Dear design office,

We build feed axes for metalworking lines and need an AC servo motor with a holding brake for our largest axis. We would take 5,000 a year. It is a mid-priced product: we compare quotes, but a stopped line costs more than a motor.

It must give 5.5 kW at 1,500 rpm, which is 35 N m continuous, in a room of up to 40 °C, bolted to a heavy steel frame. Peaks are 87.5 N m and 3,000 rpm. Our drive supplies 220 V three-phase, 40 A continuous and 100 A peak. When power fails, the brake must hold 55 N m at standstill; 24 V DC releases it. The drive reads a 17-bit absolute position within one turn, over RS-485 at 5 V.

The machine side is fixed: 180 mm square flange, pilot 114.3 h7 by 4 mm, four 13.5 mm holes on a 200 mm circle for M12 socket-head screws. The shaft is 42 h6, 113 mm long, with a 12 x 8 key of 90 mm and an M16 end thread. It sees 1,764 N sideways at the middle of its length and 588 N along its axis. Bearings should last 20,000 hours at rated speed.

Our cables end in MIL-DTL-5015 plugs: 32-17 for power, 20-29 for the encoder, 10SL-4 for the brake. They come from above.

Behind the flange face we have 350 mm, and 185 mm above the shaft axis, plugs not counted. Mass must stay under 40 kg, and fitters lift it by hoist. Gearbox oil reaches the shaft, and the air carries coolant mist, so we need IP65 and no fan. We must be able to change the encoder with the motor in place.

## Design

**What the brief fixes**

The flange, shaft end, plugs and drive are given. That leaves the inside of a 180 mm square, 350 mm long. The hard points are the heat without a fan, the peak torque on 100 A, and a brake and encoder that share the length.

Shaft load sets the bearings. Their centres lie 17.5 and 254.5 mm behind the mounting face, 237 mm apart, and the 1,764 N acts 74 mm ahead of the front one. The front bearing carries 1,764 x (237 + 74) / 237 = 2,315 N.

**Layout within 350 mm**

From the front: seal, locating bearing, stator and rotor, connection ring, brake, floating bearing, encoder.

| Choice | Taken | Alternative | Why it loses |
|---|---|---|---|
| Winding | 12 slots, 10 poles, one coil per tooth; heads 11 mm beyond the iron | Distributed winding, heads about 35 mm | Adds some 24 mm in front and 10 mm behind: about 346 of 350 mm, with more copper that makes no torque |
| Brake | Inside the rear shield, round the bearing boss | Behind the rear plate | Loses the 8 mm overlap with the boss, displaces the cooling ribs and needs its own sealed cover |
| Housing | Extrusion between two end castings | One deep casting | 1° of draft over 237 mm takes 4 mm; the wall at the flats is 7.5 mm |
| Stator's hold | 0.25 mm shrink fit | 0.1 mm press fit | Aluminium outgrows steel by 0.0019 mm/K on 165 mm, so the grip is gone after 52 K |

**Torque from 40 A**

The stator is 100 mm in the bore and 140 mm long. At 35 N m the shear stress in the gap is 35 / (2 x 0.0011 m³) = 16 kPa, reasonable without a fan.

Each phase has two parallel paths of two coils with 21 turns, so 42 turns in series. With an estimated gap field of 0.86 T, that gives about 61 V between lines per 1,000 rpm, or 1.01 N m/A. Rated torque takes 34.8 A, peak torque 87 A, and 3,000 rpm makes 182 V.

That is with cold magnets. At 100 °C they are about 10% weaker, and the currents rise to 34.8 / 0.9 = 38.7 A and 87 / 0.9 = 97 A, within the drive's 40 and 100 A only if the field estimate holds, and before drag: the iron's 95 W alone takes 0.6 N m, or 0.7 A more. With 19 turns they would be 43 and 107 A, more than the drive gives: the peak needs at least 19 x 107 / 100 = 20.3 turns.

Two 1.4 mm wires in parallel carry up to 9.7 A each: 6.3 A/mm². Each side of a coil holds 42 of them in four layers, where about 46 wires of 1.5 mm over the enamel would fit. Twelve slots against ten poles cog 60 times a turn, every 6°. The magnets therefore lie in two rows 3° apart, which sets the rows against each other.

The magnets reach a radius of 48.8 mm under a 0.3 mm glass band, leaving a 0.9 mm gap. At 3,000 rpm a 47 g magnet pulls outward with about 216 N, or 0.12 MPa on its glue.

**Holding the stator and getting heat out**

The stack is 165.25 mm in a 165.00 mm bore. At 180 °C the bore is about 0.37 mm clear, and the stack drops onto a snap ring. With the housing at 100 °C and the stack at 110 °C, 0.12 mm of shrink remains. That is about 49 MPa of hoop stress and 4.4 MPa on the iron, which holds roughly 4,000 N m at a friction of 0.15. Cold, the hoop stress is about 104 MPa, against a yield of 170; its peak at the leads' opening is still to be worked out.

Copper loses about 210 W at rated load (24 wires, 8.7 A, 0.115 Ω each when hot), or 260 W with hot magnets, and the iron an estimated 95 W. The grooved housing has about 0.2 m². At 60 K and 10 W/m²K it sheds about 120 W. The rest, about 255 W with hot magnets and the brake's 20 W, must leave through the ends and the customer's steel frame.

**Shaft, bearings and concentricity**

A 6209 in front locates the shaft. A shoulder and retainer hold its outer ring, a collar and circlip its inner ring. With 588 N axial load and the rotor's weight its equivalent load is about 2.5 kN; on a rating of 33 kN that gives about 25,000 h at 1,500 rpm. A 6207 floats at the rear against a wave washer and takes up thermal growth. Both sit in steel liners, because aluminium seats loosen when hot.

Bending at the front circlip groove is 114 N m on 42.5 mm: 15 MPa, or 60 with a notch factor of 4, where C45 bears some 250. The output key sees 4.2 kN on 3 x 84 mm: 17 MPa, of about 100 allowed.

Flange and shield locate on spigots with 0.02 mm of play. Shrinking distorts the housing's ends, so both spigot seats are finished with the stator in place.

**Brake, encoder and wiring**

The bought brake holds 55 N m by springs. Its disc slides on a square hub, pressed and keyed on the shaft. Brake dust must not reach live copper, so the four bus bars behind the coils lie in a trough filled with epoxy.

Three 6 mm² leads rise to the power box with service loops, so the receptacle lifts clear for soldering. The earth lead ends on the housing; serrated washers bond housing, box and receptacle. The brake receptacle has a pigtail that plugs into the brake, and the encoder has a five-wire harness.

The encoder sits last, under its own cover. A flat on the shaft clocks it.

**Materials and processes at 5,000 a year**

| Pieces | Material | Process and what it asks |
|---|---|---|
| Flange, shield, cover, power box | A380 | Die-cast: draft, even walls, stock on machined faces |
| Housing, brake pedestal | 6063-T6 | Extruded and sawn: constant section |
| Shaft | C45 | Turned, seats ground |
| Stator sheets | M400-50A, 0.5 mm | Stamped, coated, bonded |
| Rotor sheets | DC01, 1 mm | Stamped; their flux is nearly steady |
| Balance rings | Stainless steel 304 | Stamped, bored |
| Bearing liners | C45 | Turned, bored in place |
| Bearing retainer | DC01 | Stamped, countersunk |
| End insulators; bus carrier | PA6-GF30; PBT-GF30 | Moulded |
| Slot liners, wedges, separators | PET | Drawn strip, cut |
| Bus bars | Copper | Stamped, rolled |
| Brake hub | Sintered steel | Pressed, bored, broached |
| Gaskets; label | NBR; PET | Die-cut |
| Cap | TPE | Moulded |

Bearings, seals, magnets, brake, encoder, receptacles and screws are bought.

**Order of assembly and service**

1. Wind the stator, fuse its ends into the bus bars, test and impregnate.
2. Shrink it into the housing, pot the trough, finish the spigot seats, then fit the power box.
3. Build and balance the rotor, add the flange, and guide it in from the front.
4. Fit the shield with its centred brake, then plug in the brake.
5. Fit the encoder, plug in its harness, close the cover, and store the pole angle.

To change an encoder, remove four cover screws, its plug, one M4 and three M3. The motor stays in place, but the pole angle must be stored again, with the axis free to turn. The brake is off meanwhile, so a hanging load must first be taken on a screw jack where it stopped, as the motor cannot lower it without an encoder, and then uncoupled from the gearbox's output, which lengthens the stop. I put these steps in the manual, in this order and under a warning.

**Check against the brief**

| Target | Verdict |
|---|---|
| 35 N m at 1,500 rpm, 40 °C | By calculation 34.8 of 40 A cold, and 38.7 A with hot and so weaker magnets, before drag: not yet shown. Field, drag and heat to be calculated, heat and the hot current to be tested |
| 87.5 N m on 100 A | 97 A by calculation with hot magnets, which leaves little for saturation: to be calculated and tested, with more turns if it passes 100 A |
| 3,000 rpm on 220 V | 182 V by calculation; to be tested under load |
| Brake 55 N m, 24 V | Met by the bought unit |
| 17-bit encoder, changed in place | Encoder met; only 38 mm stay free behind the cover, so its screws need a right-angle driver: access to be tested |
| Shaft loads, 20,000 h | About 25,000 h calculated, without the wave washer's push and the grease's life; both to be worked out before release, then tested |
| Flange, shaft, plugs | Flange and plugs met; M12 socket heads clear the housing by 1.2 mm. Shaft missed: 42 h6 on 108.5 of 113 mm, then it widens for the seal, from 0.5 mm ahead of the pilot. Buyer to be asked if the hub clears this; if not, the 42 mm must run on through a 42 x 62 x 8 seal |
| 350 mm long | Met, 311.7 mm |
| 185 mm above the axis | Met, 164 mm with the transport cap on |
| 40 kg | Met on an estimate of 36 kg |
| IP65, oil, no fan | Lip seal, O-rings and gaskets fitted; to be tested |
| Hoist | Met: two M8 eyebolts, about 180 N each in a straight lift; 353 N in all, where JIS B 1168 allows a pair 785 N at 45° |
| Mid price | Not costed; quotes needed before release |

Limits and open points:

- The brake holds a standing load; it is no working brake.
- There is no winding temperature sensor, so the drive must guard against overload. The buyer must confirm that it does, or a thermistor goes in.
- The PET slot parts stand less heat than the class F wire and set the winding's limit. If the winding runs hotter, they must be aramid.
- Air round the brake may reach 110 °C by estimate, against 125 °C for its plug. The encoder behind the shield is rated 105 °C, so its temperature is to be tested; above that it needs a heat-insulating mount.
- The encoder and brake gaskets have no metal stops, so their squeeze depends on screw torque; stops must be added.

design.py (build123d, millimetres) builds the pieces and their assembly, and ends with product, the parts list, where each made piece names the folder of its shop programs. Its other words: bodies: what moves as one, the first standing still; joins: how the copies of a body hold; joints: a tree, each at 0 in the pose drawn; cables: drawn only; order: each copy with the way it comes from, and how far; show: about six seconds of the product at work; stands: false if it is held, hung or bolted down; mounted: what a wall, door or bench holds; in_place: wound, tied or threaded where it sits; yearly: how many are made in a year; spec: the ratings, loads, sizes and flows of such a product; drives: what moves each axis; tools: tool points with their payload; tolerances: datums, sizes and fits that matter, by piece. Part 1 of 2:

FILE: design.py
"""AC servo motor, 180 mm frame: 5.5 kW, 1500 rpm, with holding brake, keyway and oil seal.

Pieces that lie round the shaft are built along z, rearward from the mounting face, with y up.
Pieces that stand on the housing are built upright.
"""
from math import asin, copysign, cos, degrees, hypot, radians, sin, sqrt, tan

from build123d import *


# ---- Frame
FRAME = 180
HALF = FRAME / 2
LENGTH = 311.7
STOCK = 0.5  # on the machined faces of castings
DRAFT, BLEND = 1.5, 0.8
LEAD_IN = 0.8
TIE_AT = (78, 51.5)  # one of the four M8 screws at each end
TIE_D, TIE_L, TIE_HOLE, TIE_THREAD = 8, 25, 9, 19.5
TIE_SEAT_D, TIE_SEAT_DEPTH = 14, 8.5
DOWEL_AT, DOWEL_D, DOWEL_L, DOWEL_HOLE, DOWEL_DEPTH = (-38, -82), 5, 12, 5.3, 7
CORD = 2  # O-rings
O_GROOVE_W, O_GROOVE_DEPTH, O_GROOVE_FROM = 2.65, 1.5, 2
SPIGOT_L, SPIGOT_PLAY = 7, 0.02  # locating fit, JS6/js6 on these sizes: centres the rotor in the stator

# ---- Front flange: IEC-style square flange, pilot 114.3 h7, four holes on PCD 200
FLANGE_T, FLANGE_R, FLANGE_DRAFT = 20, 20, 2.5
MOUNT_PCD, MOUNT_HOLE = 200, 13.5
PILOT_D, PILOT_H = 114.28, 4
TROUGH_OUT, TROUGH_IN, TROUGH_SLOPE, TROUGH_DEPTH = 52, 38, 4.5, 3.5
PIP_R, PIP_ANGLE, PIP_D = 45.5, 209, 2.5
SEAL_D, SEAL_W, SEAL_AT, SEAL_MOUTH = 62, 8, -3.5, 66
SEAL_LIP_D, WEB_END, CHAMBER_R, CHAMBER_FLOOR = 60, 6.5, 34, 2
POCKET_IN, POCKET_OUT, POCKET_FLOOR, FLANGE_RIBS, FLANGE_RIB_T = 48.5, 79, 4.5, 8, 3.5
FLANGE_WALL, RIM_FLOOR, POCKET_R = 2.6, 6, 1.4
MOUNT_BOSS, TIE_BOSS, DOWEL_BOSS, RETAINER_BOSS = 22, 18, 11, 8

# ---- Bearings
FRONT_BEARING, FRONT_BEARING_AT = (45, 85, 19), 8  # 6209
REAR_BEARING, REAR_BEARING_AT = (35, 72, 17), 246  # 6207
LINER_WALL, LINER_PRESS, FLOAT_PLAY = 2, 0.09, 0.02
LINER_RELIEF = 0.8  # where the boring tool runs out
FRONT_SEAT_D = FRONT_BEARING[1] + 2 * LINER_WALL
REAR_SEAT_D = REAR_BEARING[1] + 2 * LINER_WALL
BEARING_END = FRONT_BEARING_AT + FRONT_BEARING[2]
NIP = 0.25  # hub and liner end short of the outer ring (19 +0/-0.12), so that the retainer springs onto it
HUB_END = BEARING_END - NIP
RETAINER_W, RETAINER_R, RETAINER_BORE, RETAINER_T, RETAINER_PCD, RETAINER_SINK, RETAINER_THREAD = 108, 9, 77, 4, 126, 9, 10
WAVE_H, WAVE_T = 2, 0.6
WAVE_SQUEEZE = 0.6  # the washer stands 4 high when free
REAR_LINER_L = 20
REAR_FLOOR = REAR_BEARING_AT + REAR_BEARING[2] + WAVE_H
BOSS_END = REAR_FLOOR - REAR_LINER_L

# ---- Housing
HOUSING_END = 257
CHANNEL, CHANNEL_R, SHOULDER_R = 60.5, 10, 6
GROOVE_W = 4.5
GROOVES = [(50, 7), (40, 7), (30, 6), (20, 2.5), (-20, 2.5), (-30, 6), (-40, 7)]  # height, depth; near side
STATOR_BORE, FREE_BORE, REAR_BORE = 165, 165.6, 166  # the stator's bore runs on to the front and takes the flange's spigot
STOP_T, STOP_W, STOP_GROOVE_D, STOP_GROOVE_W = 2.5, 4, 168.2, 2.65  # snap ring that the stator is dropped against
EYE_AT = [(49, 99), (-49, 151)]  # across, along
EYE_D, EYE_L, EYE_THREAD = 8, 15, 17
LABEL_AT, LABEL_L, LABEL_W, LABEL_T = 113.5, 29, 46, 0.2
LEAD_WAY_FROM, LEAD_WAY_TO, LEAD_WAY_W, LEAD_WAY_R = 170, 208.5, 30, 6
BRAKE_WAY_D = 16
EARTH_SCREW = (147.5, 13)  # along, across
TOP_THREAD, PEDESTAL_THREAD = 6.6, 6.2  # blind threads in the housing's wall

# ---- Rear shield and encoder cover
SHIELD_END = 265
RIB_H, RIB_T, RIB_FROM, RIB_TO, RIB_PITCH, RIB_COUNT, RIB_FIRST, RIB_DRAFT = 28, 5.5, 61, 79.5, 18, 17, 126, 2.5
PAD_D, PAD_END = 110, 272
SHIELD_FLOOR, SHIELD_HOLE, BOSS_D, BOSS_RELIEF, SHIELD_DOWEL_DEPTH = 261, 30, 84, 267, 6.3
SPIGOT_BORE, SEAT_RIBS, SEAT_RIB_T, PAD_POCKET_D, PAD_POCKET_FLOOR = 157, 4, 3, 103, 267.5
PAD_RING_D, PAD_RING_W, PAD_RING_H = 86, 3, 2
PAD_O_RING, PAD_GROOVE_W = 91.5, 2.5
COVER_D, COVER_WALL, COVER_FLANGE_T, COVER_EDGE_R, COVER_PLAY = 92, 3, 4, 2.5, 0.2
COVER_SCREW_R, COVER_SCREW_ANGLES, COVER_THREAD = 51.5, (35, 145, 215, 325), 7
TOWER_W, TOWER_TOP, TOWER_AT, TOWER_HOLE, TOWER_BOSS = 40, 62, 292, 30, 6

# ---- Power box, brake pedestal, receptacles (MIL-DTL-5015 box mounting)
GASKET_T, GASKET_FITTED = 1, 0.8
LUG_T, LUG_L, LUG_BARREL = 1, 13, 5.6
LOCK_WASHER_D, LOCK_WASHER_T = 8, GASKET_FITTED  # teeth pressed flat; in the gaskets' holes they earth box and receptacle and stop the screws
BOX_AT, BOX_H, BOX_W, BOX_R, BOX_WALL, BOX_ROOF = 181.5, 34.7, 59.5, 2.5, 3, 4
BOX_TOE, BOX_BROW, BOX_BACK, BOX_TOE_H = -46, -33, 30.5, 2.5  # from the receptacle's axis
BOX_OPENING, BOX_COLUMN_D, BOX_HOLE = 46, 12, 5.5
PEDESTAL_AT, PEDESTAL_W, PEDESTAL_H, PEDESTAL_R, PEDESTAL_BORE = 229.5, 28, 25, 3, 17
POWER = dict(flange=57.2, t=3.2, pitch=44.45, hole=4.5, d=50.8, high=19, tail_d=44.5, tail=10, pin=5.7, cup=8)  # size 32
SIGNAL = dict(flange=38.1, t=3.2, pitch=29.36, hole=3.4, d=31.75, high=19, tail_d=28.6, tail=10, pin=1.6, cup=5)  # size 20
RELEASE = dict(flange=25.4, t=3, pitch=18.26, hole=3.4, d=15.9, high=14.3, tail_d=15.5, tail=8, pin=1.6, cup=5)  # size 10SL
POWER_PIN_PITCH, RELEASE_PIN_PITCH, SIGNAL_PIN_RINGS = 17.4, 4.8, ((9.6, 11), (4.4, 6))
CAP_D, CAP_H, CAP_WALL, CAP_R, CAP_GRIP = 55.6, 34.5, 2, 2.5, 0.6

# ---- Shaft: end 42 h6 with a keyway to DIN 6885 and an M16 centre hole
SHAFT_D, SHAFT_OUT, SHAFT_USABLE = 41.99, 113, 108.5
KEY_W, KEY_H, KEYWAY_W, KEYWAY_DEPTH, KEYWAY_L = 12, 8, 11.98, 5, 90
END_THREAD, END_THREAD_L, TIP_CHAMFER, SHAFT_CHAMFER = 16, 32, 1, 0.5
K5 = 0.01  # bearing seats over size
TRACK_D, TRACK_LEAD_IN = 44.9, 30  # seal track 45 h11, which the bearing passes without touching; lead-in to DIN 3760
COLLAR_D, CORE_SEAT_D, NECK_D, HUB_SEAT_D, SPACER_D, STUB_D = 54, 50.04, 45, 42.05, 24, 9.98
STUB_AT, STUB_L, STUB_THREAD = 273, 9, 10
STUB_FLAT, STUB_FLAT_L = 4, 6  # in line with the rotor's tab groove: clocks the encoder to the magnets
CLIP_T, CLIP_GROOVE_W, CLIP_DEPTH = 1.75, 1.85, 1.25  # DIN 471
TAB_W, TAB_GROOVE_W, TAB_R, TAB_GROOVE_R = 5.8, 6, 23, 22.7

# ---- Stator: 12 slots, needle-wound tooth coils
STACK_AT, STACK_L = 45, 140
STACK_END = STACK_AT + STACK_L
STATOR_SHEET = 0.5
SLOTS = 12
SLOT_PITCH = 360 / SLOTS
SHRINK = 0.25  # 0.12 of it is left with the housing at 100 C and the stack at 110 C
STATOR_D, STATOR_ID = STATOR_BORE + SHRINK, 100
TOOTH_W, TOOTH_FROM, YOKE_AT, SHOE_AT, SLOT_MOUTH, SLOT_R = 14, 53.6, 73, 52, 4, 1
NOTCH_W, NOTCH_DEPTH = 4, 2  # clocks the stack on the stacking and winding fixtures
PEG_R, PEG_D, PEG_HOLE, PEG_L = 77, 2.7, 3.2, 3
PAPER, PAPER_FROM, PAPER_PROUD = 0.5, 52.2, 3
PAPER_L = STACK_L + 2 * PAPER_PROUD
WIRE_D, NEEDLE_LANE = 1.4, 3.2  # the needle is 2.6 thick
COIL_FROM, COIL_TO, COIL_HEAD = 54.3, 72.3, 6
SADDLE_R, OUTER_WALL_T, INSULATOR_D = 2, 2.2, 159
SADDLE_H = PAPER_PROUD + SADDLE_R
COIL_L = STACK_L + 2 * (SADDLE_H + COIL_HEAD)
CHEEK_AT, CHEEK_T, CHEEK_W, CHEEK_H = 51.1, 1.6, 20, 11.5
WEDGE_TIP, SEPARATOR_TO = 8.2, 74.6
POST_R, POST_D, POST_HOLE, POST_H, POST_BOSS = 77.2, 1.6, 2, 2, 3.6

# ---- Connection ring: four bars with fork tangs in a potted trough
BUS_AT = STACK_END + CHEEK_H
BUS_T, BUS_H, BUS_RUN_ON = 1.5, 4, 6
BUS_GROOVE, BUS_RIB, BUS_RIB_H, BUS_FLOOR = 1.7, 1.4, 5, 2
BUS_CARRIER_D, BUS_CARRIER_BORE, BUS_WALL, BUS_WALL_H, POTTING_H = 161, 103, 1.8, 13, 12.8
FORK_W, FORK_SLOT, FORK_FLOOR, FORK_H = 7.2, 3.2, 5.4, 9.5  # takes a coil's two wires or a 6 mm2 lead
COIL_LEAD_AT, COIL_LEAD_HOLE, COIL_LEAD_BEND, PHASE_LEAD_D = 56, 3.6, 4.5, 3.9
BUS_BARS = {"star": (61.5, (30, 90, 150, 210, 270, 330)), "U": (65.5, (0, 180)), "V": (69.5, (60, 240)), "W": (73.5, (-60, 120))}  # radius, coils served
PHASE_FORKS = {"U": 97, "V": 83, "W": 90}

# ---- Rotor: 10 poles in two rows
POLES, SKEW = 10, 3
ROTOR_SHEET = 1  # only the winding's weak harmonics sweep the core
CORE_R, CORE_BORE, CORE_RIB_W, CORE_RIB_H = 44, 49.98, 3, 1.2
MAGNET_CREST, MAGNET_EDGE, GLUE_LINE, BAND_T = 48.8, 1.7, 0.05, 0.3
ROW_L = STACK_L / 2
BALANCE_D, BALANCE_BORE, BALANCE_T, BALANCE_PCD, BALANCE_HOLE = 92, 49.97, 4, 71, 8

# ---- Brake: spring-applied, 55 N m
BRAKE_D, BRAKE_BORE, BRAKE_SEAT, BRAKE_PCD, BRAKE_FIRST = 150, 92, 253, 138, 36
FIELD_L, BRAKE_GAP, ARMATURE_T, DISC_T, DISC_D, BRAKE_PLATE_T = 21, 0.2, 5.8, 6, 128, 4.5
DISC_AT = BRAKE_SEAT - FIELD_L - BRAKE_GAP - ARMATURE_T - DISC_T
BRAKE_AT = DISC_AT - BRAKE_PLATE_T
BRAKE_THREAD = 8.8
HUB_AT, HUB_L, HUB_END_PLAY, HUB_FLATS, HUB_CORNERS = 207, 28, 0.2, 74, 86
HUB_BORE, HUB_KEYWAY, HUB_KEY_L = 42, 3.3, 25  # pressed on, H7/s6; keyway P9 to DIN 6885
HUB_LEAD_IN, DISC_LEAD_IN, DISC_PLAY = 2, 0.5, 0.2
BRAKE_SOCKET_AT = 232.5  # under the brake pedestal

# ---- Encoder, with its own bearings and a spring mount
ENCODER_D, ENCODER_AT, ENCODER_END, ENCODER_PCD = 46, 276, 301, 54
LEAF_T, FOOT_D, FOOT_H = 0.4, 7, 2
ENCODER_SHAFT_D, ENCODER_BORE, ENCODER_SCREW_SEAT, ENCODER_SCREW_WAY = 16, 10, 288, 8
SOCKET_AT, SOCKET_SEAT, SOCKET_WAYS = (0, -15), 295.5, 5

# ---- Keyed plugs of 2 mm pitch
SOCKET_PITCH, SOCKET_L, SOCKET_H, SOCKET_WALL, PLUG_OUT, PLUG_KEY = 2, 6, 4.5, 0.7, 4, 2

# Thread size: head diameter, head height, socket or recess width
CAP_HEADS = {3: (5.5, 3, 2.5), 4: (7, 4, 3), 5: (8.5, 5, 4), 8: (13, 8, 6)}  # ISO 4762
PAN_HEADS = {3: (5.6, 2.4, 3), 4: (7, 2.6, 4.2)}  # M3 to ISO 7045, M4 to JIS B 1111
PITCH = {3: 0.5, 4: 0.7, 5: 0.8, 8: 1.25, 16: 2}
FROM_BASE = (Align.CENTER, Align.CENTER, Align.MIN)


def polar(radius, angle):
    return radius * cos(radians(angle)), radius * sin(radians(angle))


def turn(point, angle):
    c, s = polar(1, angle)
    return point[0] * c - point[1] * s, point[0] * s + point[1] * c


def around(radius, count, first=0):
    return [polar(radius, first + k * 360 / count) for k in range(count)]


def square(pitch):
    return around(pitch / sqrt(2), 4, 45)


def lean(height, angle=DRAFT):
    return height * tan(radians(angle))


def figure(corners, plane=Plane.XY):
    """A face through corners (x, y) or (x, y, fillet radius)."""
    with BuildSketch(plane) as sketch:
        with BuildLine():
            FilletPolyline(*[c[:2] for c in corners], radius=[c[2] if len(c) > 2 else 0 for c in corners], close=True)
        make_face()
    return sketch.sketch


def section(corners):
    """Half the section of a round piece, through corners (radius, z)."""
    return figure(corners, Plane.XZ)


def ring(outer, inner, z=0):
    with BuildSketch(Plane.XY.offset(z)) as sketch:
        Circle(outer / 2)
        Circle(inner / 2, mode=Mode.SUBTRACT)
    return sketch.sketch


def dots(points, diameter, z=0):
    with BuildSketch(Plane.XY.offset(z)) as sketch:
        with Locations(*points):
            Circle(diameter / 2)
    return sketch.sketch


def level(part, z):
    """The largest flat face at height z."""
    return part.faces().filter_by(Plane.XY).filter_by_position(Axis.Z, z - 0.01, z + 0.01).sort_by(SortBy.AREA)[-1]


TIES = [turn(TIE_AT, 90 * k) for k in range(4)]
MOUNT_HOLES = around(MOUNT_PCD / 2, 4, 45)
RETAINER_SCREWS = around(RETAINER_PCD / 2, 4, 45)
BRAKE_SCREWS = around(BRAKE_PCD / 2, 4, BRAKE_FIRST)
COVER_SCREWS = [polar(COVER_SCREW_R, a) for a in COVER_SCREW_ANGLES]
ENCODER_SCREWS = around(ENCODER_PCD / 2, 3)
PEGS = around(PEG_R, 3, 30)
POSTS = around(POST_R, 4, 45)
PIP = polar(PIP_R, PIP_ANGLE)
TOP = Plane(origin=(0, HALF, 0), x_dir=(0, 0, 1), z_dir=(0, 1, 0))  # the housing's top: x along, y across
TOWER = Plane(origin=(0, TOWER_TOP, TOWER_AT), x_dir=(0, 0, 1), z_dir=(0, 1, 0))


def spigot(bore, face, end):
    """A spigot with its O-ring groove, from the joint face to its end."""
    way, length = copysign(1, end - face), abs(end - face)
    r = (bore - SPIGOT_PLAY) / 2
    floor = bore / 2 - O_GROOVE_DEPTH
    steps = [(r, 0), (r, O_GROOVE_FROM), (floor, O_GROOVE_FROM), (floor, O_GROOVE_FROM + O_GROOVE_W),
             (r, O_GROOVE_FROM + O_GROOVE_W), (r, length - LEAD_IN), (r - LEAD_IN, length)]
    return [(radius, face + way * z) for radius, z in steps]


# ================================================================ Front flange
SWING = 125  # clears the corners
FLANGE_FRONT = [(PILOT_D / 2 - 0.5, -PILOT_H), (PILOT_D / 2, 0.5 - PILOT_H), (PILOT_D / 2, 0), (SWING, 0)]
FLANGE_SEAL_SEAT = [(SEAL_MOUTH / 2, -PILOT_H), (SEAL_D / 2, 1 - PILOT_H), (SEAL_D / 2, SEAL_AT + SEAL_W),
                    (SEAL_LIP_D / 2, SEAL_AT + SEAL_W), (SEAL_LIP_D / 2, WEB_END)]
FLANGE_BEARING_SEAT = [(FRONT_SEAT_D / 2 + 0.5, HUB_END), (FRONT_SEAT_D / 2, HUB_END - 0.5), (FRONT_SEAT_D / 2, FRONT_BEARING_AT),
                       (RETAINER_BORE / 2, FRONT_BEARING_AT), (RETAINER_BORE / 2, WEB_END), (SEAL_LIP_D / 2, WEB_END)]


def flange_pockets():
    """The die's cores between the ribs, inside and outside the spigot."""
    back, top = FLANGE_T + STOCK, HUB_END + STOCK
    with BuildPart() as part:
        with BuildSketch(Plane.XY.offset(top)) as inner:
            Circle(POCKET_OUT)
            Circle(POCKET_IN, mode=Mode.SUBTRACT)
            with PolarLocations(POCKET_OUT, FLANGE_RIBS):
                Rectangle(POCKET_OUT, FLANGE_RIB_T, mode=Mode.SUBTRACT)
            with Locations(*RETAINER_SCREWS):
                Circle(RETAINER_BOSS / 2, mode=Mode.SUBTRACT)
            fillet(inner.vertices(), 2)
        extrude(amount=POCKET_FLOOR - top)
        with BuildSketch(Plane.XY.offset(back)):
            inset = FLANGE_WALL + POCKET_R
            RectangleRounded(FRAME - 2 * inset, FRAME - 2 * inset, FLANGE_R - inset)
            Circle(STATOR_BORE / 2 + 1 + POCKET_R, mode=Mode.SUBTRACT)
            with PolarLocations(MOUNT_PCD / 2, 4, 45):
                Rectangle(MOUNT_BOSS, FLANGE_RIB_T + 2 * POCKET_R, align=(Align.MAX, Align.CENTER), mode=Mode.SUBTRACT)
            for points, boss in ((MOUNT_HOLES, MOUNT_BOSS), (TIES, TIE_BOSS), ([DOWEL_AT], DOWEL_BOSS)):
                with Locations(*points):
                    Circle(boss / 2 + POCKET_R, mode=Mode.SUBTRACT)
            offset(amount=POCKET_R)
        extrude(amount=RIM_FLOOR - back)
    cores = [core.draft(core.faces().filter_by(Plane.XY, reverse=True), Plane.XY.offset(core.bounding_box().max.Z), -DRAFT) for core in part.solids()]
    return [core.fillet(BLEND, core.edges().group_by(Axis.Z)[0]) for core in cores]


def flange_casting():
    back, top = FLANGE_T + STOCK, HUB_END + STOCK
    pilot, drum = PILOT_D / 2 + STOCK, STATOR_BORE / 2 + STOCK
    seat, relief, seal, lip = (d / 2 - STOCK for d in (FRONT_SEAT_D, RETAINER_BORE, SEAL_D, SEAL_LIP_D))
    floor = TROUGH_DEPTH - PILOT_H
    with BuildPart() as part:
        with BuildSketch(Plane.XY.offset(back)):
            RectangleRounded(FRAME, FRAME, FLANGE_R)
        extrude(amount=-back - STOCK, taper=FLANGE_DRAFT)
        # Pilot, with a ring trough round the seal's boss; drum for spigot and bearing hub
        revolve(section([(0, -PILOT_H), (TROUGH_IN, -PILOT_H, 1.5), (TROUGH_IN + TROUGH_SLOPE, floor, 1.5),
                         (TROUGH_OUT - TROUGH_SLOPE, floor, 1.5), (TROUGH_OUT, -PILOT_H, 1.5), (pilot, -PILOT_H),
                         (pilot + 0.3, 0), (0, 0)]), Axis.Z)
        revolve(section([(0, back), (drum + 0.3, back), (drum, top), (0, top)]), Axis.Z)
        # Seal's seat, grease chamber and bearing's seat
        revolve(section([(0, -PILOT_H), (seal, -PILOT_H), (seal - 0.4, SEAL_AT + SEAL_W - STOCK), (lip, SEAL_AT + SEAL_W - STOCK),
                         (lip - 0.2, WEB_END + STOCK), (CHAMBER_R, WEB_END + STOCK), (CHAMBER_R + 0.3, CHAMBER_FLOOR, 1),
                         (relief - 0.4, CHAMBER_FLOOR, 1), (relief, FRONT_BEARING_AT + STOCK),
                         (seat - 0.5, FRONT_BEARING_AT + STOCK), (seat, top), (0, top)]), Axis.Z, mode=Mode.SUBTRACT)
        add(flange_pockets(), mode=Mode.SUBTRACT)
        # Cored holes
        extrude(dots(MOUNT_HOLES, MOUNT_HOLE - 2 * STOCK, -STOCK), back + STOCK, taper=DRAFT, mode=Mode.SUBTRACT)
        extrude(dots(TIES, TIE_SEAT_D - STOCK, -STOCK), TIE_SEAT_DEPTH, taper=3, mode=Mode.SUBTRACT)
        extrude(dots(TIES, TIE_HOLE - STOCK, TIE_SEAT_DEPTH - STOCK), back - TIE_SEAT_DEPTH + STOCK, taper=DRAFT, mode=Mode.SUBTRACT)
        extrude(dots(RETAINER_SCREWS, 3, top), -8, taper=DRAFT, mode=Mode.SUBTRACT)
        extrude(dots([DOWEL_AT], 4.4, back), RIM_FLOOR - back, taper=DRAFT, mode=Mode.SUBTRACT)
    return part.part


def make_front_flange():
    with BuildPart() as part:
        add(flange_casting())
        revolve(section([*FLANGE_FRONT, (SWING, -PILOT_H - 1), (PILOT_D / 2 - 0.5, -PILOT_H - 1)]), Axis.Z, mode=Mode.SUBTRACT)
        revolve(section([(SWING, FLANGE_T), *spigot(STATOR_BORE, FLANGE_T, HUB_END), *FLANGE_BEARING_SEAT, *FLANGE_SEAL_SEAT[-2::-1],
                         (0, -PILOT_H), (0, HUB_END + 1), (SWING, HUB_END + 1)]), Axis.Z, mode=Mode.SUBTRACT)
        extrude(dots(MOUNT_HOLES, MOUNT_HOLE), FLANGE_T, mode=Mode.SUBTRACT)
        extrude(dots(TIES, TIE_HOLE), FLANGE_T, mode=Mode.SUBTRACT)
        extrude(dots(TIES, TIE_SEAT_D), TIE_SEAT_DEPTH, mode=Mode.SUBTRACT)
        extrude(dots([PIP], PIP_D, -PILOT_H), TROUGH_DEPTH + 2, mode=Mode.SUBTRACT)
        extrude(dots(RETAINER_SCREWS, 4, HUB_END), -RETAINER_THREAD, mode=Mode.SUBTRACT)
        extrude(dots([DOWEL_AT], DOWEL_HOLE, FLANGE_T), -DOWEL_DEPTH, mode=Mode.SUBTRACT)
    return part.part


# ================================================================ Housing
def frame_outline(grooves=()):
    """Corners of the housing's section; the lower half is the upper one turned round."""
    def side(cuts):
        return [c for height, depth in cuts for c in (
            (HALF, -height - GROOVE_W / 2, 0.5), (HALF - depth, -height - GROOVE_W / 2, 1),
            (HALF - depth, -height + GROOVE_W / 2, 1), (HALF, -height + GROOVE_W / 2, 0.5))]
    channel = [(HALF, CHANNEL, SHOULDER_R), (CHANNEL, CHANNEL, CHANNEL_R), (CHANNEL, HALF, SHOULDER_R)]
    half = [*side(grooves), *channel, *[(-x, y, r) for x, y, r in reversed(channel)]]
    return half + [(-x, -y, r) for x, y, r in half]


HOUSING_FRONT_BORE = [(STATOR_BORE / 2 + 0.6, FLANGE_T), (STATOR_BORE / 2, FLANGE_T + 1.5)]
HOUSING_REAR_BORE = [(REAR_BORE / 2 + 0.6, HOUSING_END), (REAR_BORE / 2, HOUSING_END - 1.5), (REAR_BORE / 2, HOUSING_END - SPIGOT_L - 1),
                     (FREE_BORE / 2, HOUSING_END - SPIGOT_L - 2), (FREE_BORE / 2, STACK_END + 3), (STATOR_BORE / 2, STACK_END + 1)]
BOX_SCREWS = [(BOX_AT + x, y) for x, y in square(POWER["pitch"])]
PEDESTAL_SCREWS = [(PEDESTAL_AT + x, y) for x, y in square(RELEASE["pitch"])]


def make_housing():
    with BuildPart() as part:
        extrude(figure(frame_outline(GROOVES), Plane.XY.offset(FLANGE_T)), HOUSING_END - FLANGE_T)
        revolve(section([(0, FLANGE_T), *HOUSING_FRONT_BORE, *reversed(HOUSING_REAR_BORE), (0, HOUSING_END)]), Axis.Z, mode=Mode.SUBTRACT)
        extrude(dots([(0, 0)], STOP_GROOVE_D, STACK_AT), -STOP_GROOVE_W, mode=Mode.SUBTRACT)
        for z, way in ((FLANGE_T, 1), (HOUSING_END, -1)):
            extrude(dots(TIES, TIE_D, z), way * TIE_THREAD, mode=Mode.SUBTRACT)
            extrude(dots([DOWEL_AT], DOWEL_D - 0.02, z), way * DOWEL_L / 2, mode=Mode.SUBTRACT)
        with Locations(TOP):
            with Locations(*[(along, across) for across, along in EYE_AT]):
                Hole(EYE_D / 2, EYE_THREAD)
            with Locations(*BOX_SCREWS, EARTH_SCREW):
                Hole(2, TOP_THREAD)
            with Locations(*PEDESTAL_SCREWS):
                Hole(1.5, PEDESTAL_THREAD)
            with Locations((PEDESTAL_AT, 0)):
                Hole(BRAKE_WAY_D / 2, 12)
        with BuildSketch(TOP):
            with Locations(((LEAD_WAY_FROM + LEAD_WAY_TO) / 2, 0)):
                RectangleRounded(LEAD_WAY_TO - LEAD_WAY_FROM, LEAD_WAY_W, LEAD_WAY_R)
        extrude(amount=-12, mode=Mode.SUBTRACT)
    return part.part


# ================================================================ Rear shield
SPIGOT_END = HOUSING_END - SPIGOT_L
SHIELD_BRAKE_SEAT = [(BRAKE_D / 2 + 0.55, SPIGOT_END), (BRAKE_D / 2 + 0.05, SPIGOT_END + 0.5), (BRAKE_D / 2 + 0.05, BRAKE_SEAT),
                     (BRAKE_PCD / 2 - 7, BRAKE_SEAT)]
SHIELD_BEARING_SEAT = [(REAR_SEAT_D / 2 + 0.5, BOSS_END), (REAR_SEAT_D / 2, BOSS_END + 0.5), (REAR_SEAT_D / 2, REAR_FLOOR),
                       (REAR_BEARING[1] / 2 - 5, REAR_FLOOR), (REAR_BEARING[1] / 2 - 5, BOSS_RELIEF),
                       (SHIELD_HOLE / 2, BOSS_RELIEF), (SHIELD_HOLE / 2, PAD_END + STOCK)]


def shield_casting():
    face, end, seat = HOUSING_END - STOCK, SPIGOT_END - STOCK, BRAKE_SEAT - STOCK
    drum, brake, bore, relief = REAR_BORE / 2 + STOCK, BRAKE_D / 2 - STOCK, REAR_SEAT_D / 2 - STOCK, REAR_BEARING[1] / 2 - 5 - STOCK
    pad, rim, hole = PAD_END + STOCK, PAD_RING_D / 2 + STOCK, SHIELD_HOLE / 2 - STOCK
    with BuildPart() as part:
        extrude(figure(frame_outline(), Plane.XY.offset(face)), SHIELD_END - face, taper=3)
        # Outside: pad for the cover, and cooling ribs
        revolve(section([(0, SHIELD_END), (PAD_D / 2 + 0.3, SHIELD_END), (PAD_D / 2, pad), (rim + 0.2, pad), (rim, PAD_END + PAD_RING_H),
                         (rim - PAD_RING_W - 2 * STOCK, PAD_END + PAD_RING_H), (rim - PAD_RING_W - 2 * STOCK - 0.2, pad), (0, pad)]), Axis.Z)
        with BuildSketch(Plane.XY.offset(SHIELD_END)):
            with PolarLocations((RIB_FROM + RIB_TO) / 2, RIB_COUNT, RIB_FIRST, RIB_PITCH * RIB_COUNT):
                SlotCenterToCenter(RIB_TO - RIB_FROM, RIB_T)
        extrude(amount=RIB_H, taper=RIB_DRAFT)
        fillet([edge for wire in level(part, SHIELD_END).inner_wires() for edge in wire.edges()], BLEND)
        # Inside: spigot, ribs and bosses that seat the brake, bearing boss, pockets under the pad
        revolve(section([(0, face), (drum + 0.3, face), (drum, end), (0, end)]), Axis.Z)
        revolve(section([(0, end), (SPIGOT_BORE / 2, end), (SPIGOT_BORE / 2 - 0.5, SHIELD_FLOOR, 1.5), (0, SHIELD_FLOOR)]), Axis.Z, mode=Mode.SUBTRACT)
        for inner, z in ((BOSS_D / 2 - 2, BRAKE_SEAT + 1.5), (brake, end)):
            with BuildSketch(Plane.XY.offset(z)):
                with PolarLocations((inner + SPIGOT_BORE / 2 + 1) / 2, SEAT_RIBS, BRAKE_FIRST + 45):
                    Rectangle(SPIGOT_BORE / 2 + 1 - inner, SEAT_RIB_T + 2 * lean(z - end, 2))
            extrude(amount=SHIELD_FLOOR - z, taper=-2)
        extrude(dots(BRAKE_SCREWS, 10.5, seat), SHIELD_FLOOR - seat, taper=-3)
        extrude(dots(BRAKE_SCREWS, 3.8, seat), BRAKE_THREAD + 1, taper=2, mode=Mode.SUBTRACT)
        revolve(section([(0, BOSS_END - STOCK), (BOSS_D / 2, BOSS_END - STOCK), (BOSS_D / 2 + 0.6, SHIELD_FLOOR), (0, SHIELD_FLOOR)]), Axis.Z)
        with BuildSketch(Plane.XY.offset(SHIELD_FLOOR)) as pockets:
            Circle(PAD_POCKET_D / 2)
            Circle(BOSS_D / 2 + 0.6, mode=Mode.SUBTRACT)
            with PolarLocations(BOSS_D / 2, SEAT_RIBS, BRAKE_FIRST + 45):
                Rectangle(BOSS_D / 2, SEAT_RIB_T + 2 * lean(SHIELD_FLOOR - end, 2), mode=Mode.SUBTRACT)
            with Locations(*COVER_SCREWS):
                Circle(3.5, mode=Mode.SUBTRACT)
        extrude(amount=PAD_POCKET_FLOOR - SHIELD_FLOOR, taper=3, mode=Mode.SUBTRACT)
        revolve(section([(0, BOSS_END - STOCK), (bore, BOSS_END - STOCK), (bore - 0.5, REAR_FLOOR - STOCK), (relief, REAR_FLOOR - STOCK),
                         (relief - 0.2, BOSS_RELIEF - STOCK), (hole - 0.4, BOSS_RELIEF - STOCK), (hole, pad), (0, pad)]), Axis.Z, mode=Mode.SUBTRACT)
    return part.part


def make_rear_shield():
    with BuildPart() as part:
        add(shield_casting())
        revolve(section([(SWING, HOUSING_END), *spigot(REAR_BORE, HOUSING_END, SPIGOT_END), *SHIELD_BRAKE_SEAT, (BRAKE_PCD / 2 - 7, BOSS_END),
                         *SHIELD_BEARING_SEAT, (0, PAD_END + STOCK), (0, BOSS_END - 1), (SWING, BOSS_END - 1)]), Axis.Z, mode=Mode.SUBTRACT)
        extrude(ring(PAD_D + 2, PAD_RING_D, PAD_END), PAD_RING_H, mode=Mode.SUBTRACT)
        extrude(dots([(0, 0)], PAD_RING_D - 2 * PAD_RING_W, PAD_END), PAD_RING_H, mode=Mode.SUBTRACT)
        groove = PAD_O_RING + CORD
        extrude(ring(groove + PAD_GROOVE_W, groove - PAD_GROOVE_W, PAD_END), -O_GROOVE_DEPTH, mode=Mode.SUBTRACT)
        extrude(dots(TIES, TIE_HOLE, HOUSING_END), SHIELD_END - HOUSING_END, mode=Mode.SUBTRACT)
        extrude(dots([DOWEL_AT], DOWEL_HOLE, HOUSING_END), SHIELD_DOWEL_DEPTH, mode=Mode.SUBTRACT)
        extrude(dots(BRAKE_SCREWS, 5, BRAKE_SEAT), BRAKE_THREAD, mode=Mode.SUBTRACT)
        extrude(dots(COVER_SCREWS, 3, PAD_END), -COVER_THREAD, mode=Mode.SUBTRACT)
        extrude(dots(ENCODER_SCREWS, 3, PAD_END), BOSS_RELIEF - PAD_END, mode=Mode.SUBTRACT)
    return part.part


# ================================================================ Encoder cover
COVER_BORE = PAD_RING_D + COVER_PLAY
TOWER_CORE_L = 28


def tower_core():
    """The way for the wires, with a boss left in each corner."""
    reach, boss = TOWER_HOLE / 2 + 1, (SIGNAL["pitch"] - TOWER_BOSS) / 2
    corner = [(reach, boss, 1.5), (boss, boss, 2.5), (boss, reach, 1.5)]
    return figure([(*turn(c, 90 * k), c[2]) for k in range(4) for c in corner], TOWER.offset(2))


def cover_room():
    face, inner = PAD_END - STOCK, COVER_BORE / 2 - STOCK
    return section([(0, face), (inner, face), (inner - lean(LENGTH - face), LENGTH - COVER_WALL, 2), (0, LENGTH - COVER_WALL)])


def cover_casting():
    face = PAD_END - STOCK
    tower = TOWER_TOP + STOCK + lean(LENGTH - face, 1)
    with BuildPart() as part:
        # Cup, with a tower for the encoder receptacle
        with BuildSketch(Plane.XY.offset(face)) as plan:
            Circle(COVER_D / 2)
            Rectangle(TOWER_W, tower, align=(Align.CENTER, Align.MIN))
            fillet(plan.vertices().filter_by(lambda v: 10 < v.Y < TOWER_TOP), 2)
        extrude(amount=LENGTH - face, taper=1)
        fillet(part.faces().sort_by(Axis.Z)[-1].edges().filter_by(lambda e: e.center().Y < TOWER_TOP), COVER_EDGE_R)
        extrude(dots([(0, 0)], PAD_D, face), COVER_FLANGE_T + STOCK, taper=3)
        fillet(level(part, PAD_END + COVER_FLANGE_T).edges().sort_by(SortBy.LENGTH)[-2], BLEND)
        revolve(cover_room(), Axis.Z, mode=Mode.SUBTRACT)
        extrude(tower_core(), -TOWER_CORE_L, taper=2, mode=Mode.SUBTRACT)
    return part.part


def make_encoder_cover():
    with BuildPart() as part:
        add(cover_casting())
        split(bisect_by=Plane.XY.offset(PAD_END))
        split(bisect_by=TOWER, keep=Keep.BOTTOM)
        revolve(section([(0, PAD_END), (COVER_BORE / 2 + 0.5, PAD_END), (COVER_BORE / 2, PAD_END + 0.5),
                         (COVER_BORE / 2, PAD_END + PAD_RING_H + 1), (0, PAD_END + PAD_RING_H + 1)]), Axis.Z, mode=Mode.SUBTRACT)
        extrude(dots(COVER_SCREWS, 3.4, PAD_END), COVER_FLANGE_T, mode=Mode.SUBTRACT)
        with Locations(TOWER):
            with Locations(*square(SIGNAL["pitch"])):
                Hole(1.5, COVER_THREAD)
    return part.part


# ================================================================ Power box and brake pedestal
def box_plan(front, z, inset=0):
    """The box's outline at height z, or that of its room."""
    back, width = BOX_BACK - lean(z, 2) - inset, BOX_W - 2 * (lean(z, 2) + inset)
    with BuildSketch(Plane.XY.offset(z)) as sketch:
        with Locations(((front + back) / 2, 0)):
            RectangleRounded(back - front, width, BOX_R - inset / 3)
    return sketch.sketch


def box_room():
    ceiling, slope = BOX_H - BOX_ROOF, (BOX_BROW - BOX_TOE) / (BOX_H - BOX_TOE_H)
    inside, long = BOX_TOE + BOX_WALL * hypot(1, slope), 20
    with BuildPart() as part:
        loft([box_plan(inside - 0.2, -STOCK, BOX_WALL), box_plan(inside, BOX_TOE_H, BOX_WALL),
              box_plan(inside + slope * (ceiling - BOX_TOE_H), ceiling, BOX_WALL)], ruled=True)
        # Columns round the long screws, run into the walls
        with BuildSketch(Plane.XY.offset(-STOCK)):
            for x, y in square(POWER["pitch"]):
                length = long if x > 0 else BOX_COLUMN_D
                with Locations((x + (length - BOX_COLUMN_D) / 2, y + copysign((long - BOX_COLUMN_D) / 2, y))):
                    RectangleRounded(length, long, BOX_COLUMN_D / 2 - 0.5)
        extrude(amount=BOX_H, taper=-1, mode=Mode.SUBTRACT)
        fillet(level(part, ceiling).edges(), BLEND)
    return part.part


def box_casting():
    top, slope = BOX_H + STOCK, (BOX_BROW - BOX_TOE) / (BOX_H - BOX_TOE_H)
    with BuildPart() as part:
        loft([box_plan(BOX_TOE - 0.2, -STOCK), box_plan(BOX_TOE, BOX_TOE_H), box_plan(BOX_BROW + slope * STOCK, top)], ruled=True)
        add(box_room(), mode=Mode.SUBTRACT)
        extrude(dots([(0, 0)], BOX_OPENING - 2 * STOCK, top), -top - STOCK, taper=2, mode=Mode.SUBTRACT)
        for z, way in ((-STOCK, 1), (top, -1)):
            extrude(dots(square(POWER["pitch"]), BOX_HOLE - STOCK, z), way * (BOX_H / 2 - 0.5), taper=DRAFT, mode=Mode.SUBTRACT)
    return part.part


def make_power_box():
    with BuildPart() as part:
        add(box_casting())
        split(bisect_by=Plane.XY)
        split(bisect_by=Plane.XY.offset(BOX_H), keep=Keep.BOTTOM)
        extrude(dots([(0, 0)], BOX_OPENING, BOX_H), -BOX_ROOF, mode=Mode.SUBTRACT)
        extrude(dots(square(POWER["pitch"]), BOX_HOLE), BOX_H, mode=Mode.SUBTRACT)
    return part.part


def make_brake_pedestal():
    with BuildPart() as part:
        with BuildSketch():
            RectangleRounded(PEDESTAL_W, PEDESTAL_W, PEDESTAL_R)
        extrude(amount=PEDESTAL_H)
        Hole(PEDESTAL_BORE / 2)
        with Locations(*square(RELEASE["pitch"])):
            Hole(RELEASE["hole"] / 2)
    return part.part


# ================================================================ Gaskets, label, cap
BOX_GASKET_WINDOW = [(BOX_TOE + 4, -18, 3), (-30, -18, 1), (-28, -16, 1), (BOX_BACK - 3.5, -16, 3),
                     (BOX_BACK - 3.5, 16, 3), (-28, 16, 1), (-30, 18, 1), (BOX_TOE + 4, 18, 3)]


def make_box_gasket():
    with BuildPart() as part:
        extrude(box_plan(BOX_TOE, 0), GASKET_T)
        extrude(figure(BOX_GASKET_WINDOW), GASKET_T, mode=Mode.SUBTRACT)
        extrude(dots(square(POWER["pitch"]), LOCK_WASHER_D), GASKET_T, mode=Mode.SUBTRACT)
    return part.part


def square_gasket(width, window, pitch, hole):
    with BuildPart() as part:
        with BuildSketch():
            RectangleRounded(width, width, 3)
            Circle(window / 2, mode=Mode.SUBTRACT)
            with Locations(*square(pitch)):
                Circle(hole / 2, mode=Mode.SUBTRACT)
        extrude(amount=GASKET_T)
    return part.part


POWER_GASKET = (POWER["flange"] + 1.4, BOX_OPENING, POWER["pitch"], LOCK_WASHER_D)
ENCODER_GASKET = (SIGNAL["flange"] + 1, TOWER_HOLE - 0.5, SIGNAL["pitch"], SIGNAL["hole"])
BRAKE_GASKET = (PEDESTAL_W, PEDESTAL_BORE - 1, RELEASE["pitch"], RELEASE["hole"])


def make_power_gasket():
    return square_gasket(*POWER_GASKET)


def make_encoder_gasket():
    return square_gasket(*ENCODER_GASKET)


def make_brake_gasket():
    return square_gasket(*BRAKE_GASKET)


def make_label():
    with BuildPart() as part:
        with BuildSketch():
            RectangleRounded(LABEL_L, LABEL_W, 1)
        extrude(amount=LABEL_T)
    return part.part


def make_cap():
    mouth, grip = CAP_D / 2 - CAP_WALL, (POWER["d"] - CAP_GRIP) / 2
    with BuildPart() as part:
        revolve(section([(mouth, 0), (CAP_D / 2, 0), (CAP_D / 2 - lean(CAP_H, 1), CAP_H, CAP_R), (0, CAP_H), (0, CAP_H - CAP_WALL),
                         (grip - 0.2, CAP_H - CAP_WALL, 1), (grip, 18), (grip, 15), (mouth - 0.2, 11)]), Axis.Z)  # grip band
    return part.part


# ================================================================ Shaft
SEAT_F, SEAT_R = FRONT_BEARING[0] + K5, REAR_BEARING[0] + K5
SHAFT_STEPS = [(SHAFT_D, -SHAFT_OUT), (TRACK_D, SHAFT_USABLE - SHAFT_OUT), (SEAT_F, FRONT_BEARING_AT), (COLLAR_D, BEARING_END),
               (CORE_SEAT_D, STACK_AT - BALANCE_T), (NECK_D, STACK_END + BALANCE_T + 2), (HUB_SEAT_D, HUB_AT), (SEAT_R, REAR_BEARING_AT),
               (SPACER_D, REAR_BEARING_AT + REAR_BEARING[2] + 1), (STUB_D, STUB_AT)]  # diameter, where it starts
SHAFT_END = STUB_AT + STUB_L
SHAFT_STEP_ENDS = [z for _, z in SHAFT_STEPS[1:]] + [SHAFT_END]
GROUND_SEATS = (SHAFT_D, TRACK_D, SEAT_F, CORE_SEAT_D, HUB_SEAT_D, SEAT_R, STUB_D)
CLIP_GROOVES = [(FRONT_BEARING[0], FRONT_BEARING_AT - CLIP_GROOVE_W), (HUB_BORE, HUB_AT + HUB_L + HUB_END_PLAY)]
TAB_GROOVE_FROM = STACK_AT - TAB_GROOVE_W / 2 - 0.5


def shaft_outline(stock=0):
    """The stepped outline from tip to stub, with a lead-in on every step; stock lies on the ground seats."""
    points, radii = [], [0, *(d / 2 for d, _ in SHAFT_STEPS), 0]
    for k, ((d, start), end) in enumerate(zip(SHAFT_STEPS, SHAFT_STEP_ENDS)):
        r, over, lead = d / 2, stock * (d in GROUND_SEATS), SHAFT_CHAMFER if k else TIP_CHAMFER
        if d in (TRACK_D, SEAT_F):  # a ramp from the diameter before
            points += [(r + over, start + (r - radii[k]) / tan(radians(TRACK_LEAD_IN)))]
        else:
            points += [(r - lead, start), (r + over, start + lead + over)] if r > radii[k] else [(r + over, start)]
        points += [(r + over, end - SHAFT_CHAMFER - over), (r - SHAFT_CHAMFER, end)] if r > radii[k + 2] else [(r + over, end)]
    return points


def keyway(start, end, width, floor):
    with BuildSketch(TOP.offset(floor - HALF)) as sketch:
        with Locations(((start + end) / 2, 0)):
            SlotOverall(end - start, width)
    return sketch.sketch


def stub_flat(play=0):
    with BuildSketch(Plane.XY.offset(SHAFT_END)) as sketch:
        with Locations((0, STUB_FLAT + play)):
            Rectangle(ENCODER_BORE, ENCODER_BORE / 2 - STUB_FLAT + 1, align=(Align.CENTER, Align.MIN))
    return sketch.sketch


def make_shaft():
    with BuildPart() as part:
        revolve(section([(0, -SHAFT_OUT), *shaft_outline(), (0, SHAFT_END)]), Axis.Z)
        for diameter, z in CLIP_GROOVES:
            extrude(ring(COLLAR_D, diameter - 2 * CLIP_DEPTH, z), CLIP_GROOVE_W, mode=Mode.SUBTRACT)
        floor = HUB_BORE / 2 - KEYWAY_DEPTH
        extrude(keyway(-SHAFT_OUT - KEY_W, KEYWAY_L - SHAFT_OUT, KEYWAY_W, floor), KEY_H, mode=Mode.SUBTRACT)
        extrude(keyway(HUB_AT + 1, HUB_AT + 1 + HUB_KEY_L, KEYWAY_W, floor), KEY_H, mode=Mode.SUBTRACT)
        extrude(keyway(TAB_GROOVE_FROM, STACK_END + 12, TAB_GROOVE_W, TAB_GROOVE_R), KEY_H, mode=Mode.SUBTRACT)
        extrude(stub_flat(), -STUB_FLAT_L, mode=Mode.SUBTRACT)
        with Locations(Plane(origin=(0, 0, -SHAFT_OUT), z_dir=(0, 0, -1))):
            CounterSinkHole(END_THREAD / 2, END_THREAD / 2 + 1, END_THREAD_L, 60)
        with Locations((0, 0, SHAFT_END)):
            CounterSinkHole(2, 2.5, STUB_THREAD, 60)
    return part.part


def make_shaft_key():
    with BuildPart() as part:
        extrude(figure([(0, -KEY_W / 2), (KEYWAY_L, -KEY_W / 2, KEY_W / 2 - 0.01), (KEYWAY_L, KEY_W / 2, KEY_W / 2 - 0.01), (0, KEY_W / 2)]), KEY_H)
        chamfer(part.faces().sort_by(Axis.Z)[-1].edges(), 0.4)
    return part.part


def make_hub_key():
    with BuildPart() as part:
        with BuildSketch():
            SlotOverall(HUB_KEY_L, KEY_W)
        extrude(amount=KEY_H)
    return part.part


# ================================================================ Rotor
def make_rotor_lamination():
    """The tab stands half the skew off a pole, so that the second stack, turned over, gives the offset."""
    with BuildPart() as part:
        with BuildSketch():
            Circle(CORE_R)
            with PolarLocations(CORE_R, POLES, 90 + SKEW / 2 + 180 / POLES):
                RectangleRounded(2 * CORE_RIB_H, CORE_RIB_W, 0.4)
            Circle(CORE_BORE / 2, mode=Mode.SUBTRACT)
            with Locations((0, TAB_R + 3)):
                RectangleRounded(TAB_W, 6, 0.5)
        extrude(amount=ROTOR_SHEET)
    return part.part


def make_magnet():
    base = CORE_R + GLUE_LINE
    edge = 180 / POLES - degrees(asin((CORE_RIB_W / 2 + 0.1) / base))
    with BuildPart() as part:
        with BuildSketch():
            with BuildLine():
                under = ThreePointArc(polar(base, -edge), (base, 0), polar(base, edge))
                crown = ThreePointArc(polar(base + MAGNET_EDGE, -edge), (MAGNET_CREST, 0), polar(base + MAGNET_EDGE, edge))
                Line(under @ 0, crown @ 0)
                Line(under @ 1, crown @ 1)
            make_face()
        extrude(amount=ROW_L - 2 * GLUE_LINE)
    return part.part


def make_magnet_band():
    with BuildPart() as part:
        extrude(ring(2 * (MAGNET_CREST + BAND_T), 2 * MAGNET_CREST), STACK_L)
    return part.part


def make_balance_ring():
    with BuildPart() as part:
        extrude(ring(BALANCE_D, BALANCE_BORE), BALANCE_T)
        chamfer(part.edges().filter_by(GeomType.CIRCLE).group_by(SortBy.RADIUS)[0].sort_by(Axis.Z)[0], 0.4)
        with PolarLocations(BALANCE_PCD / 2, POLES):
            Hole(BALANCE_HOLE / 2)
    return part.part


# ================================================================ Stator
def slot_outline():
    """A slot about the x axis, from its mouth round to its mouth."""
    half = [(STATOR_ID / 2 - 2, -SLOT_MOUTH / 2), (SHOE_AT, -SLOT_MOUTH / 2),
            (*turn((TOOTH_FROM, TOOTH_W / 2), -SLOT_PITCH / 2), SLOT_R), (*turn((YOKE_AT, TOOTH_W / 2), -SLOT_PITCH / 2), SLOT_R)]
    return [*half, (YOKE_AT / cos(radians(SLOT_PITCH / 2)), 0, SLOT_R), *[(x, -y, *r) for x, y, *r in reversed(half)]]


def make_stator_lamination():
    slot = figure(slot_outline())
    with BuildPart() as part:
        with BuildSketch():
            Circle(STATOR_D / 2)
            Circle(STATOR_ID / 2, mode=Mode.SUBTRACT)
            with PolarLocations(0, SLOTS, SLOT_PITCH / 2):
                add(slot, mode=Mode.SUBTRACT)
            with Locations((0, STATOR_BORE / 2)):
                Rectangle(NOTCH_W, 2 * NOTCH_DEPTH, mode=Mode.SUBTRACT)
            with Locations(*PEGS):
                Circle(PEG_HOLE / 2, mode=Mode.SUBTRACT)
        extrude(amount=STATOR_SHEET)
    return part.part


def make_slot_liner():
    slot = figure(slot_outline())
    with BuildPart() as part:
        with BuildSketch():
            add(slot)
            offset(slot, -PAPER, mode=Mode.SUBTRACT)
            split(bisect_by=Plane.YZ.offset(PAPER_FROM))
        extrude(amount=PAPER_L)
    return part.part

def wedge_wing(side):
    """One wing of a wedge, under the coil on that side, from the slot's middle to its tip in the liner's corner."""
    faces = (COIL_FROM - GLUE_LINE - PAPER, COIL_FROM - GLUE_LINE)
    tip = [turn((x, -side * WEDGE_TIP), side * SLOT_PITCH / 2) for x in faces]
    root = [(x / cos(radians(SLOT_PITCH / 2)), 0) for x in faces]
    return [root[0], *tip, root[1]]


def wedge_outline():
    return [*wedge_wing(1), *wedge_wing(-1)[2:0:-1]]


def make_slot_wedge():
    """Shuts the mouth of a slot whose two coils are of one phase."""
    with BuildPart() as part:
        extrude(figure(wedge_outline()), PAPER_L, dir=(0, 0, 1))
    return part.part


def make_phase_separator():
    """A wedge with a web that stands in the needle's lane between two phases, out to the coils' heads."""
    with BuildPart() as part:
        with BuildSketch():
            add(figure(wedge_outline()))
            with Locations((SEPARATOR_TO, 0)):
                Rectangle(SEPARATOR_TO - wedge_outline()[0][0] - PAPER / 2, PAPER, align=(Align.MAX, Align.CENTER))
        extrude(amount=COIL_L, dir=(0, 0, 1))
    return part.part


def make_end_insulator():
    wall, saddle, slot = YOKE_AT + 0.1, TOOTH_W + 2 * PAPER, figure(slot_outline())
    deck = Plane.XY.offset(PAPER_PROUD)
    with BuildPart() as part:
        # Outer wall that keeps the coil heads, with bosses for the posts
        with BuildSketch(deck):
            RegularPolygon(wall + OUTER_WALL_T, SLOTS, major_radius=False, rotation=SLOT_PITCH / 2)
        extrude(amount=CHEEK_H - PAPER_PROUD, taper=0.6)
        extrude(dots(POSTS, POST_BOSS, PAPER_PROUD), CHEEK_H - PAPER_PROUD, taper=0.6)
        with BuildSketch(deck):
            RegularPolygon(wall, SLOTS, major_radius=False, rotation=SLOT_PITCH / 2)
        extrude(amount=CHEEK_H - PAPER_PROUD, taper=-0.6, mode=Mode.SUBTRACT)
        # Base with the sheets' slots, which the liners run through
        with BuildSketch():
            Circle(INSULATOR_D / 2)
            Circle(STATOR_ID / 2 + 0.2, mode=Mode.SUBTRACT)
            with PolarLocations(0, SLOTS, SLOT_PITCH / 2):
                add(slot, mode=Mode.SUBTRACT)
        extrude(amount=PAPER_PROUD)
        # Round-edged saddles that cover the liners' cut ends, cored out from below, and inner cheeks
        for k in range(SLOTS):
            across = Plane.YZ.rotated((0, 0, k * SLOT_PITCH)).offset(CHEEK_AT)
            extrude(figure([(-saddle / 2, PAPER_PROUD), (saddle / 2, PAPER_PROUD), (saddle / 2, SADDLE_H, SADDLE_R - 0.1),
                            (-saddle / 2, SADDLE_H, SADDLE_R - 0.1)], across), wall - CHEEK_AT + 0.5)
        with BuildSketch():
            with PolarLocations((COIL_FROM + COIL_TO) / 2, SLOTS):
                RectangleRounded(COIL_TO - COIL_FROM, TOOTH_W - 2 * OUTER_WALL_T, 1)
        extrude(amount=SADDLE_H - OUTER_WALL_T, mode=Mode.SUBTRACT)
        with BuildSketch(deck):
            with PolarLocations(CHEEK_AT, SLOTS):
                RectangleRounded(CHEEK_T, CHEEK_W, 0.6)
        extrude(amount=CHEEK_H - PAPER_PROUD, taper=0.6)
        extrude(dots(PEGS, PEG_D), -PEG_L)
        extrude(dots(POSTS, POST_D, CHEEK_H), POST_H)
    return part.part


def make_coil():
    """Two windings of twenty-one turns in parallel, laid by the needle one wire at a time in four layers; drawn as one body"""
    lane = NEEDLE_LANE / 2 / cos(radians(SLOT_PITCH / 2))
    with BuildPart() as part:
        for at in (COIL_FROM, COIL_TO):
            with BuildSketch(Plane.YZ.offset(at)):
                RectangleRounded(2 * (lean(at, SLOT_PITCH / 2) - lane), COIL_L, COIL_HEAD + SADDLE_R)
        loft()
        with BuildSketch(Plane.YZ.offset(COIL_FROM)):
            RectangleRounded(TOOTH_W + 2 * PAPER + 0.2, COIL_L - 2 * COIL_HEAD, SADDLE_R)
        extrude(amount=COIL_TO - COIL_FROM, mode=Mode.SUBTRACT)
    return part.part


def make_stop_ring():
    with BuildPart() as part:
        with BuildSketch():
            add(ring(STOP_GROOVE_D, STOP_GROOVE_D - 2 * STOP_W))
            Rectangle(3 * STOP_W, STOP_GROOVE_D, align=(Align.CENTER, Align.MAX), mode=Mode.SUBTRACT)
        extrude(amount=STOP_T)
    return part.part


# ================================================================ Connection ring
COIL_LEADS = [(radius, angle) for radius, served in BUS_BARS.values() for angle in served]
COIL_LEAD_H, PHASE_LEAD_H = BUS_FLOOR + FORK_FLOOR + WIRE_D / 2, BUS_FLOOR + FORK_FLOOR + FORK_SLOT / 2
LEAD_PAST = 2  # a wire's end beyond its fork


def radial(angle, radius):
    """An upright plane that faces outward at that angle."""
    return Plane.YZ.rotated((0, 0, angle)).offset(radius)


def make_bus_carrier():
    radii, top = [radius for radius, _ in BUS_BARS.values()], BUS_FLOOR + BUS_RIB_H
    inner, outer = BUS_CARRIER_BORE / 2, BUS_CARRIER_D / 2
    edges = [radii[0] - BUS_GROOVE / 2 - BUS_RIB, *(radius + side * BUS_GROOVE / 2 for radius in radii for side in (-1, 1)), radii[-1] + BUS_GROOVE / 2 + BUS_RIB]
    with BuildPart() as part:
        extrude(ring(BUS_CARRIER_D, BUS_CARRIER_BORE), BUS_FLOOR)
        # Ribs that stand above the bars, and the trough's two walls
        for spans, z in ((zip(edges[::2], edges[1::2]), top), (((inner, inner + BUS_WALL), (outer - BUS_WALL, outer)), BUS_WALL_H)):
            for a, b in spans:
                revolve(section([(a, BUS_FLOOR), (b, BUS_FLOOR), (b - 0.15, z), (a + 0.15, z)]), Axis.Z)
        # Notches for the phase leads, holes for the coils' ends and the posts
        half, floor = PHASE_LEAD_D / 2 + 0.1, PHASE_LEAD_H - PHASE_LEAD_D / 2
        for angle in PHASE_FORKS.values():
            extrude(figure([(-half, floor, 1.5), (half, floor, 1.5), (half + 0.2, BUS_WALL_H), (-half - 0.2, BUS_WALL_H)],
                           radial(angle, outer - BUS_WALL - 1)), BUS_WALL + 2, mode=Mode.SUBTRACT)
        extrude(dots([polar(COIL_LEAD_AT, angle) for _, angle in COIL_LEADS], COIL_LEAD_HOLE), BUS_FLOOR, mode=Mode.SUBTRACT)
        extrude(dots(POSTS, POST_HOLE), BUS_FLOOR, mode=Mode.SUBTRACT)
    return part.part


FORK = [(-FORK_W / 2, BUS_H), (-FORK_W / 2, FORK_H, 0.8), (-FORK_SLOT / 2, FORK_H, 0.8), (-FORK_SLOT / 2, FORK_FLOOR, 0.8),
        (FORK_SLOT / 2, FORK_FLOOR, 0.8), (FORK_SLOT / 2, FORK_H, 0.8), (FORK_W / 2, FORK_H, 0.8), (FORK_W / 2, BUS_H)]


def bus_layout(name):
    """A bar's radius, the angles at which it starts and ends, and those of its forks."""
    radius, coils = BUS_BARS[name]
    forks = sorted([*coils, PHASE_FORKS[name]] if name in PHASE_FORKS else coils)
    return radius, coils[0] - BUS_RUN_ON, coils[-1] + BUS_RUN_ON, forks


def bus_bar(name):
    radius, start, end, forks = bus_layout(name)
    with BuildPart() as part:
        for angle in forks:
            extrude(figure(FORK, radial(angle, radius)), BUS_T, both=True)
        extrude(ring(2 * radius + BUS_T, 2 * radius - BUS_T), FORK_H, mode=Mode.INTERSECT)
        with BuildSketch(Plane.XZ.rotated((0, 0, start))):
            with Locations((radius, BUS_H / 2)):
                Rectangle(BUS_T, BUS_H)
        revolve(axis=Axis.Z, revolution_arc=end - start)
    return part.part


def make_star_bar():
    return bus_bar("star")


def make_u_bar():
    return bus_bar("U")


def make_v_bar():
    return bus_bar("V")


def make_w_bar():
    return bus_bar("W")
